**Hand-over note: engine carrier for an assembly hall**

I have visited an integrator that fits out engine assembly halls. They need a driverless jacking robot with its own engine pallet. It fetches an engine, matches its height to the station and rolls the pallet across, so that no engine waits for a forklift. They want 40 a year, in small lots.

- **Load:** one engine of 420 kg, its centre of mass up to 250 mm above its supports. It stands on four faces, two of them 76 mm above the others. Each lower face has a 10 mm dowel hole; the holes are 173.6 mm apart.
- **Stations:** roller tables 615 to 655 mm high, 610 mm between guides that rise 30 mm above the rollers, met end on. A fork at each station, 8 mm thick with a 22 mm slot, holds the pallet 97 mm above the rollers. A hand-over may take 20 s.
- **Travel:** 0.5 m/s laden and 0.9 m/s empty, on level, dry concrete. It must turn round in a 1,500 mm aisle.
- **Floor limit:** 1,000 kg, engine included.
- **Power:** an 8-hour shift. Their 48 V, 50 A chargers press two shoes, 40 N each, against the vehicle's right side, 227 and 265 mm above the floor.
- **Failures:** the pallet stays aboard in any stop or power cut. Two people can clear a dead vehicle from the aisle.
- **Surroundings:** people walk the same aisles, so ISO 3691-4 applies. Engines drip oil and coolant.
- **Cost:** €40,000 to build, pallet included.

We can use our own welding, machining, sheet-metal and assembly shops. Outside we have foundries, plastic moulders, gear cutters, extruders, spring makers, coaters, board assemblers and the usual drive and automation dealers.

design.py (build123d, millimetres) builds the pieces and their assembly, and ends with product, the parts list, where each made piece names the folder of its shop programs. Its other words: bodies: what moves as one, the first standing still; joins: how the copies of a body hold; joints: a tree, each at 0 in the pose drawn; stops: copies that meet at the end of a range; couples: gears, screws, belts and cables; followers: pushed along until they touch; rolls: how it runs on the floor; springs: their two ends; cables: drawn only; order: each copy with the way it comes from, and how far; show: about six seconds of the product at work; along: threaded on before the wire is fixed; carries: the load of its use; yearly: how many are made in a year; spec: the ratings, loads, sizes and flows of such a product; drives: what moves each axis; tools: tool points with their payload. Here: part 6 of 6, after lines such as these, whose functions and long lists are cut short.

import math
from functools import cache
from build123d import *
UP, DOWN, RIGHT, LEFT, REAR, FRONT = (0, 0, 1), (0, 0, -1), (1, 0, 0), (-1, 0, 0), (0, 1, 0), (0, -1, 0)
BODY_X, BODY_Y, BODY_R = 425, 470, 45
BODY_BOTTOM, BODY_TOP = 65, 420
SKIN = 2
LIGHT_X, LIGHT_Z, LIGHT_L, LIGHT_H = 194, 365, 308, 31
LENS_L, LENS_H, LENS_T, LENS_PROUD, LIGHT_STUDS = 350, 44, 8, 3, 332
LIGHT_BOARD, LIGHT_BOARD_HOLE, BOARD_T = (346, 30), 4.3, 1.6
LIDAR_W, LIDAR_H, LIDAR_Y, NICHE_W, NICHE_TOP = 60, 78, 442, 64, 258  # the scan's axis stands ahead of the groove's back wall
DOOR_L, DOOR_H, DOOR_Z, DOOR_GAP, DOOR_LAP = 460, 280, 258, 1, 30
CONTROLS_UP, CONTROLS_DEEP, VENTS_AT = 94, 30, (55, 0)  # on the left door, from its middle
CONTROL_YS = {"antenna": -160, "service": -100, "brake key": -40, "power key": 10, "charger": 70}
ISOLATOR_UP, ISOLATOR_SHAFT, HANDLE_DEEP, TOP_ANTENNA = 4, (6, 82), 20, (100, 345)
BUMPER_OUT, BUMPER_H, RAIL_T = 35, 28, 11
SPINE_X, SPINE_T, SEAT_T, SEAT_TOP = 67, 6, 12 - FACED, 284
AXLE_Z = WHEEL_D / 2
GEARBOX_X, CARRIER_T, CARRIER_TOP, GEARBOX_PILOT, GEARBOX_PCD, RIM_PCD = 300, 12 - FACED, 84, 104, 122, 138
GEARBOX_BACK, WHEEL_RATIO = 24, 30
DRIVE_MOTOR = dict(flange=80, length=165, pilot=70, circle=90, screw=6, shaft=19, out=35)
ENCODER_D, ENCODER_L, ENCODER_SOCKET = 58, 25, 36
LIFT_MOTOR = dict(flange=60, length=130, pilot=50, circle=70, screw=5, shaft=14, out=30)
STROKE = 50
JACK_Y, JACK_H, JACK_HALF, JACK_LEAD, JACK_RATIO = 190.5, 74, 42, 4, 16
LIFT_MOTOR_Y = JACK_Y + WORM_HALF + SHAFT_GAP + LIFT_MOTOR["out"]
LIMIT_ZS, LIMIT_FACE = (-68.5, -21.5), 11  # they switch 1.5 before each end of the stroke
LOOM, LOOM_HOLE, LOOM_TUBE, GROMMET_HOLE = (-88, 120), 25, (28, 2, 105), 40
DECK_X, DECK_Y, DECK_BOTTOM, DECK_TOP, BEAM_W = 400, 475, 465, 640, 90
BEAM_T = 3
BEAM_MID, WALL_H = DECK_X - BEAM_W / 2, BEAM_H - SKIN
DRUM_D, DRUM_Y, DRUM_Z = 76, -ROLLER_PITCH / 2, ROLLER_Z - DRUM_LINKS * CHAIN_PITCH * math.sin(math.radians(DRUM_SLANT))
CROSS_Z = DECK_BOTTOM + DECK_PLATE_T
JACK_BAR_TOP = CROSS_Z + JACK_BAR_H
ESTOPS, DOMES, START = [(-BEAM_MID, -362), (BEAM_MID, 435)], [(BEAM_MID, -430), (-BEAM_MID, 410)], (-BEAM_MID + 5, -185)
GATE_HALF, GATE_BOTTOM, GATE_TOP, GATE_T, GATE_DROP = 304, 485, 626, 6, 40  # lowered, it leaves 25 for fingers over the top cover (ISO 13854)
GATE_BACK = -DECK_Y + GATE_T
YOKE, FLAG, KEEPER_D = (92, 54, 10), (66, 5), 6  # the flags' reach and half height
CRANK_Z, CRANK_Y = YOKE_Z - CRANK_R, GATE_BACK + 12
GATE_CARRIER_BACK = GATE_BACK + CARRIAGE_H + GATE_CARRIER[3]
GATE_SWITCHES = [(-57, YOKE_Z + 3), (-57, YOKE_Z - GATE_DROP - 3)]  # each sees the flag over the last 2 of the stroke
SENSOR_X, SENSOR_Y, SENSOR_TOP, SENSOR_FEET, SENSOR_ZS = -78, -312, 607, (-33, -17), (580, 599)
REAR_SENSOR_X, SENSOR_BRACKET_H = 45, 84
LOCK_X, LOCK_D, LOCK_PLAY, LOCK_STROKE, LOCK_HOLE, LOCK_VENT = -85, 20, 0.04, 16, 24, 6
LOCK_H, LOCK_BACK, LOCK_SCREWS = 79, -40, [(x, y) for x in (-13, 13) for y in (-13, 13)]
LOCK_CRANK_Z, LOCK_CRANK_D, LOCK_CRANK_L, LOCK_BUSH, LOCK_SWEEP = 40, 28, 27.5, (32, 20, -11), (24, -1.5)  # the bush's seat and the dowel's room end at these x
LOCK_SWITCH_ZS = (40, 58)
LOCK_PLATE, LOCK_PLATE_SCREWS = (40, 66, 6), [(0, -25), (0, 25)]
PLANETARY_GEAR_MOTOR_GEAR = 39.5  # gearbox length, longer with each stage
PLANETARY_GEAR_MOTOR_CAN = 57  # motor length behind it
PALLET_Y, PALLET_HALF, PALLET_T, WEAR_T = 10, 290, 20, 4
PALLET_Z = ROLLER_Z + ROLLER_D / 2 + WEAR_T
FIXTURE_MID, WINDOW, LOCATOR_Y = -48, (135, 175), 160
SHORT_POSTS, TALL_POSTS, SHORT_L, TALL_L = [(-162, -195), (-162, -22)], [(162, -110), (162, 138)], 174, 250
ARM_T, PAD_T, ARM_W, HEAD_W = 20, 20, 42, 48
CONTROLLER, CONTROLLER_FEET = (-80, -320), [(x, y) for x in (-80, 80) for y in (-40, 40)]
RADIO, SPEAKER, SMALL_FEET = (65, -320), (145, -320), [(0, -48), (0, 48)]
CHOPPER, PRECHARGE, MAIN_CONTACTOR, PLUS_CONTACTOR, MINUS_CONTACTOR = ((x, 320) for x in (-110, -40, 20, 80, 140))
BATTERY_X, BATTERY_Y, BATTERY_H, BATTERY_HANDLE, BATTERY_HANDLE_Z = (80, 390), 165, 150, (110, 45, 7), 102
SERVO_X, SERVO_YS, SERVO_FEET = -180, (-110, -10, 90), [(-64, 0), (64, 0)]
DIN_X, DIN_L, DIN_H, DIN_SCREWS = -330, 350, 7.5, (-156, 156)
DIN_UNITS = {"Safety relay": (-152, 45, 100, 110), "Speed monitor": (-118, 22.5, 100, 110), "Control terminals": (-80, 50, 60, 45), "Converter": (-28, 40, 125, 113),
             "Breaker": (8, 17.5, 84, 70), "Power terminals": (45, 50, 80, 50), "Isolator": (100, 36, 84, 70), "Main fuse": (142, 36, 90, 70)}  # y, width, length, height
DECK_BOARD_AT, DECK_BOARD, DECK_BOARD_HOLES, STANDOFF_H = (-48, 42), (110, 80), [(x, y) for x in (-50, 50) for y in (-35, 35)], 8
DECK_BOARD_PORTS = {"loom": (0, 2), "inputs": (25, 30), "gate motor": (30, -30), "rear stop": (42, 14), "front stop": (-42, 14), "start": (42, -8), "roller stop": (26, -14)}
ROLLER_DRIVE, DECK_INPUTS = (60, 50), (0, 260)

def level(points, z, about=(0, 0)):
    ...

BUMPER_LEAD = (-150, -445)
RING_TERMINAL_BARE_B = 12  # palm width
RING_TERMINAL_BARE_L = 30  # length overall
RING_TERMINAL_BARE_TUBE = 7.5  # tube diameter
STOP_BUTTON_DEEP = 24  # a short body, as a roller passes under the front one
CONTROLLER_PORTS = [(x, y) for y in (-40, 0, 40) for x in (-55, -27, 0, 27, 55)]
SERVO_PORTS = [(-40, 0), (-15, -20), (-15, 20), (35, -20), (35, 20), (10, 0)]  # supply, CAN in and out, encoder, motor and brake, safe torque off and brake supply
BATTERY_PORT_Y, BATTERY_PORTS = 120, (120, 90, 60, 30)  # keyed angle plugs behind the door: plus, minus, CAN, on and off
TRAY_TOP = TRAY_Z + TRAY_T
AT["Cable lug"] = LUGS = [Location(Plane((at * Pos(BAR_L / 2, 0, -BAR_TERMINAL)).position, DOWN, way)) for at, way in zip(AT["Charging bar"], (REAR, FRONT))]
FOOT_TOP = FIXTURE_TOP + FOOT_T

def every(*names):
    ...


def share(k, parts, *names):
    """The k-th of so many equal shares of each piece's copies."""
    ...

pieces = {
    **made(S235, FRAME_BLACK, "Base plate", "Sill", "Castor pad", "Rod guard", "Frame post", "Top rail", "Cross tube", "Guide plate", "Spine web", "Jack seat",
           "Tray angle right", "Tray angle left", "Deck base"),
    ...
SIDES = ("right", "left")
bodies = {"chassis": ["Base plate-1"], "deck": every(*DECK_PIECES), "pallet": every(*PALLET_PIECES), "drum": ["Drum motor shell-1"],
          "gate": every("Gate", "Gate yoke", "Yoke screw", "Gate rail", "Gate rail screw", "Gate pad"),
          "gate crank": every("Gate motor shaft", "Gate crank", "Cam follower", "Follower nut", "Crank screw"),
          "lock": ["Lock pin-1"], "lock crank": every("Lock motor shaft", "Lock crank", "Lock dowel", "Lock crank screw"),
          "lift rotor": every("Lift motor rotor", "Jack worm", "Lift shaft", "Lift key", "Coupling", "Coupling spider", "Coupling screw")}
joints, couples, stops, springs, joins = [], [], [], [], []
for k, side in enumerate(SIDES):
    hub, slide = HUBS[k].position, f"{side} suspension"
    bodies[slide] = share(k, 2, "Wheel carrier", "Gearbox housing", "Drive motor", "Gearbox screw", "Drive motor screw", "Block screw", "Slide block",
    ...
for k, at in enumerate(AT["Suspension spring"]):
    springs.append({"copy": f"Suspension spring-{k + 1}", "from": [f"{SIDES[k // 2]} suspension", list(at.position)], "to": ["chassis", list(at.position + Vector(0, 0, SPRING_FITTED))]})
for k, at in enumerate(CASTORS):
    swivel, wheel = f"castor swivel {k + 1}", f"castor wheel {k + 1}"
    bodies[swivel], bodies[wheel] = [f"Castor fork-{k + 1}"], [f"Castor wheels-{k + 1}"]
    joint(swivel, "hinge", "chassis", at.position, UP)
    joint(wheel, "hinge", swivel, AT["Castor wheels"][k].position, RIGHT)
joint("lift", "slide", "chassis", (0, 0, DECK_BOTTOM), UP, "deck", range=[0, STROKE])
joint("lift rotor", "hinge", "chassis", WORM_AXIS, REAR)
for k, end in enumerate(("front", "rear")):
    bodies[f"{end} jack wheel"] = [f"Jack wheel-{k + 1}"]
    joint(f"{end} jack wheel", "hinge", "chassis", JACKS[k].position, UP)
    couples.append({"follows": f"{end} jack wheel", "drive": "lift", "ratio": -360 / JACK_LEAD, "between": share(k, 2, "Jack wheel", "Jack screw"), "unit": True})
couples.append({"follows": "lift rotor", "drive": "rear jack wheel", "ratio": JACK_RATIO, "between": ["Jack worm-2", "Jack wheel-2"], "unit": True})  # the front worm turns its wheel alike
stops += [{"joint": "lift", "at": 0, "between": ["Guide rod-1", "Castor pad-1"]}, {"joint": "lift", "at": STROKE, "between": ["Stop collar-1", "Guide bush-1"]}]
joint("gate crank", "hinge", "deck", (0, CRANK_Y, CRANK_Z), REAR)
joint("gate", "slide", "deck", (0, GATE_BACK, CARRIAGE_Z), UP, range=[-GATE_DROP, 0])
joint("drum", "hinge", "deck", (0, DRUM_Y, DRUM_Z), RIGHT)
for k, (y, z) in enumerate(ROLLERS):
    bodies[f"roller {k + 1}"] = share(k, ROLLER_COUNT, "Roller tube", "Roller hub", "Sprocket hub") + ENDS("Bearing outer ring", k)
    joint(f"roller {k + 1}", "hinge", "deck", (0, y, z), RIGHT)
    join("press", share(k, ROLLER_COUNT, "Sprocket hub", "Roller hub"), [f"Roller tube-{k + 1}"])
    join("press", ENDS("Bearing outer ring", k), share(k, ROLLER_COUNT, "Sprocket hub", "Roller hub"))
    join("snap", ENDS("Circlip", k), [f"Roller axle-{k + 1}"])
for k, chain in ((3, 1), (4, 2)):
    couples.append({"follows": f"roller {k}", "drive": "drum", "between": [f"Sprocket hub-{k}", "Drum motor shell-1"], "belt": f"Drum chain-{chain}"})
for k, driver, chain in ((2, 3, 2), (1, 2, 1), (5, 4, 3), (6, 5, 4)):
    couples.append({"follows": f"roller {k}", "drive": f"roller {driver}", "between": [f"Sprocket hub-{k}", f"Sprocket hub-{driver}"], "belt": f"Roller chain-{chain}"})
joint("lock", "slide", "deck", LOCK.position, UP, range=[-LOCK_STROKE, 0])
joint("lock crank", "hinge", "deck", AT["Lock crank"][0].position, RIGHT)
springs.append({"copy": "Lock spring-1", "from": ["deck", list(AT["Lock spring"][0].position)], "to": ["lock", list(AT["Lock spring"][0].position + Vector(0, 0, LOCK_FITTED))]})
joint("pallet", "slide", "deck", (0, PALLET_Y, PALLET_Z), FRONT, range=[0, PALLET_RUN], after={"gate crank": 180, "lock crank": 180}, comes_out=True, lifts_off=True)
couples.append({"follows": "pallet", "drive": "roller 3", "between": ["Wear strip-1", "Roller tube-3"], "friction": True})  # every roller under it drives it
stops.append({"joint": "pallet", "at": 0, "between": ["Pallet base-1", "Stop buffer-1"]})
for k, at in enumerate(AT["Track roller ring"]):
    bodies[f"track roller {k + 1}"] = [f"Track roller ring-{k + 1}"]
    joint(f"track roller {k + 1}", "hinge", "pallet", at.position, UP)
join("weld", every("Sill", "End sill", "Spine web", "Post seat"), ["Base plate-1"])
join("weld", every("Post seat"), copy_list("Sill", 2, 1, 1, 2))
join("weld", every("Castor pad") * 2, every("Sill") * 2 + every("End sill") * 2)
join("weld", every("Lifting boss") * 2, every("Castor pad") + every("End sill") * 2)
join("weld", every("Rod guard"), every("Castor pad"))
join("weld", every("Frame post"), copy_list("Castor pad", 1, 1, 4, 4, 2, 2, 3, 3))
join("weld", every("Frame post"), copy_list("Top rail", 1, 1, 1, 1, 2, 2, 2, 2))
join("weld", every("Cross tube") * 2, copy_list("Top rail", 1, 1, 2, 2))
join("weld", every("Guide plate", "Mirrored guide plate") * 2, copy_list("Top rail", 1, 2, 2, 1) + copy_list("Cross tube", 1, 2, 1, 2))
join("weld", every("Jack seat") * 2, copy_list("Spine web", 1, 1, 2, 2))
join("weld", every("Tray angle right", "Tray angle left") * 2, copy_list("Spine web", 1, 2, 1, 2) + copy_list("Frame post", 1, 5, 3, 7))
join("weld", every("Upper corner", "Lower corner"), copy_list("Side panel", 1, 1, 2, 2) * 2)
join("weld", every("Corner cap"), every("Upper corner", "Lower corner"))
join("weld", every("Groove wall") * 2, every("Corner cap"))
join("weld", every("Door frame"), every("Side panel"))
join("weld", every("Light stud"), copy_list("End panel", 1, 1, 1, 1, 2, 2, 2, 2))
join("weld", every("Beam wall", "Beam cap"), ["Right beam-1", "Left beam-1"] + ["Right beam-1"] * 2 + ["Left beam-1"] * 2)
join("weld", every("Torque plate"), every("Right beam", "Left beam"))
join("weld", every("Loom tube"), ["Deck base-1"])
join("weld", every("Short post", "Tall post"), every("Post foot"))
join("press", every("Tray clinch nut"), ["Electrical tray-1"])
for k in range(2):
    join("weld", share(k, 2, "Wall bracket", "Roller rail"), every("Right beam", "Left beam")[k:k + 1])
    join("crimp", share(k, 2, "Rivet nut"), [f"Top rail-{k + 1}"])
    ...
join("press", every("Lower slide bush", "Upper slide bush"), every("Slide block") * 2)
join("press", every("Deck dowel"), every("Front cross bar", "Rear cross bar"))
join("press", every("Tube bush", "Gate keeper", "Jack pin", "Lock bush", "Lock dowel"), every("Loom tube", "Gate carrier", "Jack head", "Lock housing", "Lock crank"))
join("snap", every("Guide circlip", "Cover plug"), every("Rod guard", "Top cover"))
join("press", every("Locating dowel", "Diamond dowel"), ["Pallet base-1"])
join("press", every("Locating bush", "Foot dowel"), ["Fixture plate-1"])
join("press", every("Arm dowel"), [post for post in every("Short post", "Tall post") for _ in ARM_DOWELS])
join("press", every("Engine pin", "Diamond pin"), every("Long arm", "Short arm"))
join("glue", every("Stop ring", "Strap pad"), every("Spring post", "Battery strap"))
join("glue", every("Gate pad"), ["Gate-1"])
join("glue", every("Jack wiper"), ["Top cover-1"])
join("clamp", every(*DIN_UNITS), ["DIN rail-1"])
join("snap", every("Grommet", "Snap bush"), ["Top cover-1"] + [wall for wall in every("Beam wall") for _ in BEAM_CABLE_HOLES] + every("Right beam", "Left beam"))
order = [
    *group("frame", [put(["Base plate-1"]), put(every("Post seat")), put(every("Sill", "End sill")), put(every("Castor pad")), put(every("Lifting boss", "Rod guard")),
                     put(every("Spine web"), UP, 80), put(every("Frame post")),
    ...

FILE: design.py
# Supply rails
#   48 V, 80 A: battery > main fuse > isolator > main contactor > power terminals, each way fused > two wheel drives (25 A, 60 A peak), lift drive (15 A, 35 A peak), roller drive (8 A), brake chopper
#               The precharge module fills the drives for 0.5 s before the main contactor closes. The power key switches the battery on by its remote line.
#   48 V, 50 A: charging bars > a contactor in each pole > isolator > main fuse > battery; the controller closes both once docked. The hand charger's socket (20 A, fused) lies on the isolator too.
#   24 V, 10 A: isolator > breaker > converter > control terminals, each way fused > safety relay and speed monitor (4 A), light boards (1 A each), deck board (6 A) and controller (3 A), which feeds radio, lidars, reader and speaker
# Each servo drive feeds its motor and brake by one cable and reads the encoder by a second; the roller drive feeds the drum motor, its brake and Hall sensors.
# One CAN line joins controller, servo drives and battery; a second runs by the control terminals and the deck board to the deck input module and the roller drive.
# Gate and lock switches, pallet sensors, dome lamps, the gate relays' coils and the lock's motor (1 A; it turns one way, from switch to switch) go to the deck input module; the lift's limit switches to the controller.
#   The module's logic and inputs are always fed; its outputs take their supply (3 A) through the deck board from the 24 V that the safety relay switches.
# Safe speed: each wheel motor's second encoder has its own cable to the speed monitor, which chooses the field of each lidar by paired lines and tells the safety relay of overspeed or a failed ramp.
#   The fields reach 0.35 m up to 0.3 m/s, 0.7 m up to 0.6 m/s and 1.5 m up to 1.05 m/s: the laden robot's way at 0.5 m/s2, after 0.2 s, with 0.2 m to spare. Only under 0.05 m/s (13 mm to stop) is the docking field chosen.
#   The lidars don't see the flanks, so the monitor holds a turn on the spot to 0.15 m/s at the corners, and the speaker sounds.
# Protective stop: a lidar's safe outputs go to the safety relay, whose line to the controller orders the ramp. At a standstill, or at once if the ramp fails, it opens the wheels' safe torque off and lets the brakes close.
#   The main contactor stays in, and the robot goes on by itself once the field has been clear for 2 s.
# Emergency stop: both stop buttons, the bumper edge and a fault of the monitor latch. The relay opens every drive's safe torque off, takes the 24 V from the brakes, the gate motor and the deck input module's outputs, and so from the lock's motor,
#   and drops the main contactor, whose mirror contact it reads back. Only the start button resets it.
# Grip: the wheels press with 1880 N whatever the load, so the laden robot runs at 0.6 m/s at most, and its ramps of 0.5 m/s2 need a friction of 0.2.
#   The drives' current is held to 40 N m at a wheel and the brakes give 39, under the 47 that a dry floor passes.
# Recovery: the brake key frees the wheels' brakes alone, with the torque off, to push the robot away. Without any supply, the four towing screws behind the doors lift the wheels, and it rolls on its castors.
# The rollers slow to 0.05 m/s once the pallet has uncovered the front sensor. Before the lock's pin is drawn, they run the pallet back onto its buffers and the drum's brake is opened, so that nothing leans on the pin.
# The robot travels only with the gate and the lock's pin up; the lift moves only at a station.
# Cables are tied to the frame and the deck every 150; the ties are left out
def lead(d, colour, *route):
    """A cable along straight runs with rounded corners; a name in the route is the body that the next points belong to, a point's fourth number its bend radius."""
    body, marks, radii = "chassis", [], []
    for item in route:
        if isinstance(item, str):
            body = item
        else:
            marks.append((body, Vector(item[:3])))
            radii.append(item[3] if len(item) > 3 else 3.6 * d)
    ways = [(b[1] - a[1]).normalized() for a, b in zip(marks, marks[1:])]
    through = [(*marks[0], ways[0])]
    for (body, p), radius, before, after in zip(marks[1:], radii[1:], ways, ways[1:]):
        cut = radius * math.tan(math.radians(before.get_angle(after)) / 2)
        through += [(body, p - before * cut, before), (body, p + after * cut, after)] if cut > 0.5 else [(body, p, after)]
    through.append((*marks[-1], ways[-1]))
    return {"d": d, "finish": f"{colour} rubber", "through": [[body, [round(v, 1) for v in p], [round(v, 3) for v in way]] for body, p, way in through]}

def over(start, z, *rest):
    """Up from a terminal to the height z, level through the points, and down to the last."""
    return [start, (*start[:2], z), *[(*p[:2], z) for p in rest], rest[-1]]


def din(name, dx=0, dy=0):
    return (DIN_X + dx, DIN_UNITS[name][0] + dy, TRAY_TOP + DIN_H + DIN_UNITS[name][3])


def servo(k, port):
    return (SERVO_X + SERVO_PORTS[port][0], SERVO_YS[k] + SERVO_PORTS[port][1], TRAY_TOP + 41)


def controller(port):
    return (CONTROLLER[0] + CONTROLLER_PORTS[port][0], CONTROLLER[1] + CONTROLLER_PORTS[port][1], BODY_BOTTOM + 44)


stud = lambda spot, side: (spot[0] + 13 * side, spot[1], BODY_BOTTOM + 70)
coil = lambda spot: (spot[0], spot[1] - 18, BODY_BOTTOM + 58)
stud_side = lambda spot, side, way: (spot[0] + 13 * side, spot[1] + 5 * way, STUD_Z)
precharge = lambda y: (PRECHARGE[0], PRECHARGE[1] + y, BODY_BOTTOM + 36)
radio = lambda x, y: (RADIO[0] + x, RADIO[1] + y, BODY_BOTTOM + 34)
control = lambda name, x=CONTROLS_DEEP - BODY_X, dy=0: (x, CONTROL_YS[name] + dy, DOOR_Z + CONTROLS_UP)
battery = lambda port, y=BATTERY_PORT_Y + 11, x=BATTERY_X[1] + 11: (x, y, TRAY_TOP + BATTERY_PORTS[port])
from_battery = lambda port, y: [battery(port), battery(port, 186), battery(port, 186, 310), battery(port, y, 310 - 10 * port)]
inputs = lambda k: (DECK_INPUTS[0] - 30 + 15 * (k % 5), DECK_INPUTS[1] - 15 + 30 * (k // 5), CROSS_Z + 24)
board = lambda port: level([DECK_BOARD_PORTS[port]], CROSS_Z + STANDOFF_H + BOARD_T + 9, DECK_BOARD_AT)[0]
roller_drive = lambda y, x=0: (ROLLER_DRIVE[0] + x, ROLLER_DRIVE[1] + y, CROSS_Z + 26)
lug = lambda k: tuple((LUGS[k] * Pos(RING_TERMINAL_BARE_L - RING_TERMINAL_BARE_B / 2, 0, RING_TERMINAL_BARE_TUBE / 2)).position)
PLUG_X, PLUG_Z, DECK_RUN, BAR_RUN, BEAM_RUN = 135, AXLE_Z + 48, 536, JACK_BAR_TOP + 6, DECK_BOTTOM + BEAM_T + 12
ENCODER_X, ENCODER_Z = GEARBOX_X - GEARBOX_BACK - DRIVE_MOTOR["length"] - ENCODER_L / 2, AXLE_Z + ENCODER_SOCKET
LIFT_PLUG_Y = LIFT_MOTOR_Y + LIFT_MOTOR["length"] - 39
STUD_Z, LOOP, LOOP_Z, LOOP_R = BODY_BOTTOM + 64, (-196, 178), 275, 60
LIGHT_Y, LIDAR_BACK = BODY_Y - SKIN - LENS_T - BOARD_T, LIDAR_Y - LIDAR_W / 2
LOCK_MOTOR_END, LOCK_AXIS_Z = LOCK_X + LOCK_BACK - LOCK_PLATE[2] - PLANETARY_GEAR_MOTOR_GEAR - PLANETARY_GEAR_MOTOR_CAN - 2, JACK_BAR_TOP + LOCK_CRANK_Z


def through_beam(x, z=0):
    """From the front hole in a beam's wall, over the cross bar and the jack bar and under the drum motor's axle, to the hole beside the deck board."""
    return [(x, -420, 500 + z), (x, -372, BAR_RUN), (x, -160, BAR_RUN), (x, -105, BEAM_RUN), (x, 40, BEAM_RUN), (x, 100, 500 + z), (math.copysign(270, x), 100, 500 + z)]


cables = [
    # battery and charging, 16 mm2
    lead(8, "red", *from_battery(0, 265), (170, 265, 200), *over((-290, 262, 200), 352, din("Main fuse", -25))),
    lead(8, "red", *over(din("Main fuse", 25), 335, din("Isolator", -25))),
    lead(8, "red", din("Isolator", 25), (*din("Isolator", 25)[:2], 345), (-250, 262, 345), (-250, 262, 255), (7, 320, 255), stud(MAIN_CONTACTOR, -1)),
    lead(8, "red", stud(MAIN_CONTACTOR, 1), (33, 320, 270), *over((-270, 250, 270), 362, din("Power terminals", 25))),
    lead(8, "black", *from_battery(1, 285), (220, 285, 218), *over((-340, 285, 218), 364, din("Power terminals", -25))),
    lead(8, "red", *over(lug(0), 160, (404, 178), (350, 185), (300, 262))[:-1], (230, 292, 175), (150, 292, 175), (*stud(PLUS_CONTACTOR, 1)[:2], 175), stud(PLUS_CONTACTOR, 1)),
    lead(8, "red", stud(PLUS_CONTACTOR, -1), (67, 320, 175), (67, 385, 175), (7, 385, STUD_Z), stud_side(MAIN_CONTACTOR, -1, 1)),
    lead(8, "black", *over(lug(1), 148, (404, 178), (350, 185), (290, 262))[:-1], (200, 280, 148), (*stud(MINUS_CONTACTOR, 1)[:2], 190), stud(MINUS_CONTACTOR, 1)),
    lead(8, "black", stud(MINUS_CONTACTOR, -1), (127, 320, 188), (80, 275, 194), (-60, 272, 194), (-200, 275, 188), *over((-364, 275, 188), 376, din("Power terminals", -25, -16))),
    *[lead(3, "red", *over(precharge(25 * side), 155, (MAIN_CONTACTOR[0] + 13 * side, MAIN_CONTACTOR[1] + 35 * side, STUD_Z)), stud_side(MAIN_CONTACTOR, side, side)) for side in (-1, 1)],
    lead(6, "orange", *over((*CHOPPER, BODY_BOTTOM + 51), 235, (-150, 300))[:-1], *over((-312, 278, 235), 384, din("Power terminals", -12, 20))),
    lead(5, "red", control("charger", dy=4), control("charger", -365, 4), (*din("Isolator", 12, -10)[:2], 345), din("Isolator", 12, -10)),
    lead(5, "black", control("charger", dy=-4), (-368, 66, 352), (*din("Power terminals", -34, 18)[:2], 315), din("Power terminals", -34, 18)),
    lead(4, "grey", control("power key"), control("power key", -368), (-362, 10, 407), (280, 60, 407), (280, 150, 407), *from_battery(3, 215)[::-1]),
    # drives
    *[lead(8, "orange", *over(din("Power terminals", 0, 18 * k - 18), 365 - 10 * k, servo(k, 0))) for k in range(3)],
    lead(8, "orange", "right suspension", (PLUG_X, 12, PLUG_Z), "chassis", (75, 12, PLUG_Z), (40, -90, PLUG_Z), (-86, -90, PLUG_Z), *over((-86, -90, 240), 320, servo(0, 4))[1:]),
    lead(6, "green", "right suspension", (PLUG_X, -12, PLUG_Z), "chassis", (90, -12, PLUG_Z), (45, -104, PLUG_Z), (-86, -104, PLUG_Z), *over((-86, -104, 240), 305, servo(0, 3))[1:]),
    lead(8, "orange", "left suspension", (-PLUG_X, 12, PLUG_Z), "chassis", (-86, 12, PLUG_Z), *over((-86, 12, 240), 320, servo(1, 4))[1:]),
    lead(6, "green", "left suspension", (-PLUG_X, -12, PLUG_Z), "chassis", (-86, -12, PLUG_Z), *over((-86, -12, 240), 305, servo(1, 3))[1:]),
    lead(8, "orange", (15, LIFT_PLUG_Y - 8, 359), (-145, 370, 359), (-145, 110, 359), servo(2, 4)),
    lead(6, "green", (15, LIFT_PLUG_Y + 8, 359), (-165, 385, 359), (-165, 70, 335), (-145, 70, 300), servo(2, 3)),
    *[lead(5, "purple", *over(servo(k, 2), 295, servo(k + 1, 1))) for k in range(2)],
    lead(5, "purple", *over(controller(10), 300, servo(0, 1))),
    lead(5, "purple", *from_battery(2, 255), (200, 258, 268), (-140, 256, 268), (-225, 215, 300), (-225, 130, 300), (-195, 110, 300), servo(2, 2)),
    # 24 V, safety circuit and sensors
    lead(5, "red", *over(din("Isolator", 40, -14), 380, din("Breaker", 34))),
    lead(5, "red", *over(din("Breaker", -18), 375, din("Converter", -30, -8))),
    lead(5, "black", *over(din("Power terminals", -12, 8), 385, din("Converter", -12, 8))),
    lead(6, "blue", *over(din("Converter", 20, -10), 376, din("Control terminals", -22, 15))),
    lead(7, "blue", *over(din("Control terminals", -22, -15), 368, din("Safety relay", -40, -14))),
    lead(5, "yellow", *over(din("Safety relay", 42, -7), 385, (-120, 250))[:-1], (-120, 250, 170), (20, 302, 170), coil(MAIN_CONTACTOR)),
    lead(4, "yellow", *over(din("Safety relay", 42, 7), 391, (-130, 252))[:-1], (-130, 284, 178), (*precharge(0)[:2], 178), precharge(0)),
    *[lead(5, "yellow", *over(din("Safety relay", 28, 14 * k - 14), 374 + 6 * k, servo(k, 5))) for k in range(3)],
    lead(4, "yellow", control("brake key"), control("brake key", -368), (*din("Safety relay", -25, 16)[:2], 360), din("Safety relay", -25, 16)),
    lead(4, "yellow", (-15, -LIDAR_BACK, 195), (-15, -385, 195), (-170, -290, 195), *over((-325, -262, 195), 372, din("Safety relay", 0, -14))),
    lead(4, "yellow", (-15, LIDAR_BACK, 195), (-15, 385, 195), (-150, 385, 205), (-175, 300, 205), (-355, 300, 205), (-355, 300, 360), (-352, 200, 390),
         (*din("Safety relay", -12, 16)[:2], 390), din("Safety relay", -12, 16)),
    lead(5, "yellow", "right suspension", (ENCODER_X, 0, ENCODER_Z), "chassis", (ENCODER_X, 0, 195), (40, -55, 195), (-86, -55, 195), *over((-86, -55, 240), 366, din("Speed monitor", 40, -5))[1:]),
    lead(5, "yellow", "left suspension", (-ENCODER_X, 0, ENCODER_Z), "chassis", (-ENCODER_X, 0, 168), (-86, -35, 200), *over((-86, -35, 240), 360, din("Speed monitor", 40, 5))[1:]),
    lead(4, "yellow", (15, -LIDAR_BACK, 203), (15, -380, 203), (-165, -298, 203), *over((-338, -270, 203), 380, din("Speed monitor", -8, -5))),
    lead(4, "yellow", (15, LIDAR_BACK, 213), (15, 385, 213), (-150, 378, 213), (-170, 292, 213), (-345, 292, 213), (-345, 292, 360), (-342, 200, 400),
         (*din("Speed monitor", -8, 5)[:2], 400), din("Speed monitor", -8, 5)),
    lead(4, "yellow", *over(din("Speed monitor", -34), 360, din("Safety relay", -34, -4))),
    lead(4, "yellow", *over(controller(6), 358, din("Safety relay", 15, -14))),
    *[lead(4, "blue", *over(controller(port), z, (x, -150), (x, 260), coil(spot))) for port, z, x, spot in ((14, 170, 45, PLUS_CONTACTOR), (9, 162, 52, MINUS_CONTACTOR))],
    lead(8, "grey", *over(controller(5), 330, (-248, -230), (-248, -95), din("Control terminals", 22, -15))),
    lead(4, "yellow", (BUMPER_LEAD[0], -BODY_Y, 45), (BUMPER_LEAD[0], -385, 45), (BUMPER_LEAD[0], -385, 150), (-175, -270, 150), (-300, -262, 150), *over((-300, -262, 200), 365, din("Safety relay", 15))[1:]),
    lead(5, "green", (0, -LIDAR_BACK, 195), (0, -360, 195), (-53, -360, 195), controller(3)),
    lead(5, "green", (0, LIDAR_BACK, 195), (0, 375, 195), (-45, 260, 185), (-45, -250, 185), (-53, -280, 185), controller(13)),
    lead(5, "green", (-25, 0, 130), (-50, 0, 130), (-50, -230, 160), (-80, -280, 160), controller(12)),
    lead(5, "green", *over(controller(2), 140, radio(-20, 0))),
    lead(5, "green", control("service"), control("service", -360), (-360, -250, 352), (-290, -288, 345), (-150, -295, 345), (*controller(0)[:2], 345), controller(0)),
    lead(5, "black", control("antenna"), control("antenna", -368), (-368, -262, 352), (-290, -300, 354), (-100, -305, 354), (*radio(20, -25)[:2], 354), radio(20, -25)),
    lead(5, "black", (*TOP_ANTENNA, BODY_TOP - CONTROLS_DEEP), (*TOP_ANTENNA, 355), (100, 270, 355), (100, 200, 395), (*radio(20, 25)[:2], 395), radio(20, 25)),
    lead(4, "grey", *over(controller(4), 160, (*SPEAKER, BODY_BOTTOM + 56))),
    *[lead(3, "grey", (0, -JACK_Y - 45.5, SEAT_TOP + z), (0, controller(port)[1] - 20, SEAT_TOP + z), (*controller(port)[:2], SEAT_TOP + z - 40), controller(port)) for z, port in zip(LIMIT_ZS, (8, 7))],
    *[lead(3, "grey", (sx * LIGHT_X, sy * LIGHT_Y, LIGHT_Z), (sx * LIGHT_X, sy * 400, LIGHT_Z), (sx * 130, sy * 335, LIGHT_Z), (-112, sy * 290, LIGHT_Z),
           (-255, sy * 150, LIGHT_Z), (*din("Control terminals", 8 * sx, 8 * sy)[:2], LIGHT_Z - 20), din("Control terminals", 8 * sx, 8 * sy))
      for sx in (-1, 1) for sy in (-1, 1)],
    # into the deck by the loom tube, with a loop for the stroke; both are flexing cables
    lead(7, "orange", *over(din("Power terminals", 36, 8), 398, (LOOP[0] + 4, LOOP[1] + 7))[:-1], (LOOP[0] + 4, LOOP[1] + 7, LOOP_Z, LOOP_R), "deck", (LOOM[0] + 2, LOOM[1] + 4, LOOP_Z, LOOP_R),
         (LOOM[0] + 2, LOOM[1] + 4, DECK_RUN), (*roller_drive(25)[:2], DECK_RUN), roller_drive(25)),
    lead(8, "grey", *over(din("Control terminals", 22, 15), 400, (LOOP[0] - 4, LOOP[1] - 3))[:-1], (LOOP[0] - 4, LOOP[1] - 3, LOOP_Z, LOOP_R), "deck", (LOOM[0] - 2, LOOM[1] - 3.5, LOOP_Z, LOOP_R),
         (LOOM[0] - 2, LOOM[1] - 3.5, DECK_RUN), (*board("loom")[:2], DECK_RUN), board("loom")),
    # on the deck
    lead(6, "orange", "deck", roller_drive(-25), (60, 25, DECK_RUN), (-120, 20, DECK_RUN), (-200, 50, DECK_RUN), (-260, 60, 500), (-360, 60, 500), (-360, -15, DRUM_Z), (-360, DRUM_Y + 10, DRUM_Z)),
    lead(5, "grey", "deck", *over(board("inputs"), BAR_RUN, (-4, 160), inputs(2))),
    lead(4, "purple", "deck", *over(roller_drive(0), BAR_RUN, (8, 150), (8, 212), inputs(4))),
    lead(4, "yellow", "deck", *over(board("roller stop"), 520, roller_drive(12, -22))),
    lead(4, "grey", "deck", (LOCK_MOTOR_END, -JACK_Y, LOCK_AXIS_Z), (LOCK_MOTOR_END - 25, -JACK_Y, LOCK_AXIS_Z), (LOCK_MOTOR_END - 25, -160, 535), (-140, -135, 465), (-140, 90, 465),
         (-140, 150, BAR_RUN), (-110, 220, BAR_RUN), (*inputs(6)[:2], BAR_RUN), inputs(6)),
    *[lead(3, "grey", "deck", (LOCK_X + LOCK_D / 2 + 35, -JACK_Y, JACK_BAR_TOP + z), (8 * k - 4, -JACK_Y, JACK_BAR_TOP + z), (8 * k - 4, -175, 540), (8 * k - 4, -145, 495), (-122 - 5 * k, -145, 490),
           (-122 - 5 * k, -115, 470), (-122 - 5 * k, 90, 470), (-125 - 5 * k, 150, BAR_RUN), (-95, 225 + 5 * k, BAR_RUN), (inputs(7)[0], inputs(7)[1] + 4 * k - 2, BAR_RUN), (inputs(7)[0], inputs(7)[1] + 4 * k - 2, inputs(7)[2]))
      for k, z in enumerate(LOCK_SWITCH_ZS)],
    lead(4, "red", "deck", (80, GATE_CARRIER_BACK + 18, CRANK_Z + 15.5), (80, GATE_CARRIER_BACK + 18, 540), (200, -417, 540), (265, -420, 502), *through_beam(332, 2), (200, 80, 532),
         (*board("gate motor")[:2], 532), board("gate motor")),
    *[lead(3, "grey", "deck", (x, GATE_BACK + YOKE[2] + 35, z), (x, -398, z), (x - 25, -395, 532 + 4 * k), (-200, -410, 532 + 4 * k), (-265, -420, 500 + dz), *through_beam(-332 - 5 * k, dz),
           (-150, 160, 532), (*inputs(k)[:2], 532), inputs(k)) for k, ((x, z), dz) in enumerate(zip(GATE_SWITCHES, (-2.7, 0)))],
    lead(3, "grey", "deck", (SENSOR_X - 14, SENSOR_Y + 5, SENSOR_ZS[0] - 6), (SENSOR_X - 14, SENSOR_Y + 5, 540), (-200, -410, 540), (-265, -420, 502.7), *through_beam(-342, 2.7),
         (-150, 160, 536), (*inputs(3)[:2], 540), inputs(3)),
    lead(3, "grey", "deck", (REAR_SENSOR_X - 5, JACK_Y - 14, SENSOR_ZS[0] - 6), (REAR_SENSOR_X - 5, JACK_Y - 14, 540), (*inputs(8)[:2], 540), inputs(8)),
    lead(5, "black", "deck", (*ESTOPS[1], DECK_TOP - STOP_BUTTON_DEEP), (*ESTOPS[1], 540), (BEAM_MID, 420, 500), (BEAM_MID, 420, 432), (280, 390, 432), (270, 270, 440), (250, 235, 530), (200, 160, 530),
         (*board("rear stop")[:2], 530), board("rear stop")),
    lead(5, "black", "deck", (-BEAM_MID, ESTOPS[0][1] - 9.5, 621), (-BEAM_MID, -428, 621), (-BEAM_MID, -428, 530), (-BEAM_MID, -385, 490), (-BEAM_MID, -385, 432), (-300, -350, 432), (-180, -200, 450), (-180, -10, 450),
         (-150, 40, 528), (*board("front stop")[:2], 528), board("front stop")),
    lead(4, "grey", "deck", (*DOMES[0], DECK_TOP - 26), (*DOMES[0], 530), *through_beam(340, -2)[1:], (200, 130, 536), (*inputs(9)[:2], 536), inputs(9)),
    lead(4, "grey", "deck", (*DOMES[1], DECK_TOP - 26), (*DOMES[1], 540), (-BEAM_MID, 400, 500), (-280, 400, 500), (-270, 370, 532), (-240, 290, 532), (*inputs(5)[:2], 532), inputs(5)),
    lead(4, "grey", "deck", (*START, DECK_TOP - 40), (*START, 545), (START[0], -110, 485), (START[0], 80, 485), (START[0], 140, 500), (-270, 140, 500), (-180, 70, 541), (-120, 30, 541), (*board("start")[:2], 541), board("start")),
]

product = {
    "name": "Jacking mobile robot with roller deck and engine pallet",
    "yearly": 40,
    "pieces": pieces, "bodies": bodies, "joins": joins, "joints": joints, "couples": couples, "stops": stops, "springs": springs, "cables": cables, "order": order,
    "followers": [{"joint": "gate", "between": ["Gate yoke-1", "Cam follower-1"], "toward": -1}, {"joint": "lock", "between": ["Lock pin-1", "Lock dowel-1"], "toward": 1}],
    "rolls": {"along": list(FRONT), "wheels": [[f"{side} wheel", f"Wheel tread-{k + 1}"] for k, side in enumerate(SIDES)]
              + [[f"castor wheel {k + 1}", f"Castor wheels-{k + 1}"] for k in range(4)]},
    "drives": [*[{"joint": f"{side} wheel", "by": share(k, 2, "Drive motor", "Drive motor rotor"), "rated": 65, "peak": 130, "speed": 600, "brake": True} for k, side in enumerate(SIDES)],
               {"joint": "lift", "by": ["Lift motor-1", "Lift motor rotor-1"], "rated": 7000, "peak": 10000, "speed": 10, "brake": True},
               {"joint": "drum", "by": ["Drum motor axle-1", "Drum motor shell-1"], "rated": 15, "peak": 30, "speed": 384, "brake": True},
               {"joint": "gate crank", "by": ["Gate motor-1", "Gate motor shaft-1"], "rated": 4, "peak": 7, "speed": 180},
               {"joint": "lock crank", "by": ["Lock gearbox-1", "Lock motor shaft-1"], "rated": 3, "peak": 3, "speed": 360}],
    "tools": [{"on": "Fixture plate-1", "at": [0, PALLET_Y + FIXTURE_MID, PALLET_Z + FOOT_TOP + TALL_L], "payload_kg": 420}],  # the engine; with the pallet the deck carries 500
    "carries": [{"on": every("Step pad", "Flat pad", "Crowned pad"), "newtons": 4120}],
    "show": [{"light": True, "seconds": 0.3}, {"move": {"roll": 600}, "seconds": 1.5}, {"move": {"lift": STROKE}, "seconds": 1.2}, {"move": {"gate crank": 180, "lock crank": 180}, "seconds": 1},
             {"move": {"drum": 500}, "seconds": 1.3}, {"move": {"drum": 0}, "seconds": 1.3}, {"move": {"gate crank": 0, "lock crank": 360, "lift": 0}, "seconds": 1.2}],
    "spec": {"size": [2 * (BODY_X + BUMPER_OUT), 2 * (BODY_Y + BUMPER_OUT), PALLET_Z + FOOT_TOP + TALL_L + ARM_T + PAD_T],
             "grams": 380000,
             "volts": 48, "watts": 2400, "run_hours": 8,  # watts with every drive at its rating; over a shift it takes about 250
             "loads": [{"on": "Gate-1", "newtons": 2000, "way": list(FRONT), "at": [0, GATE_BACK, GATE_TOP - 4]},
                       {"on": "Lock pin-1", "newtons": 3000, "way": list(FRONT), "at": [LOCK_X, LOCK_D / 2 - JACK_Y, PALLET_Z + 5]}]},  # the loaded pallet at 0.6 g
}
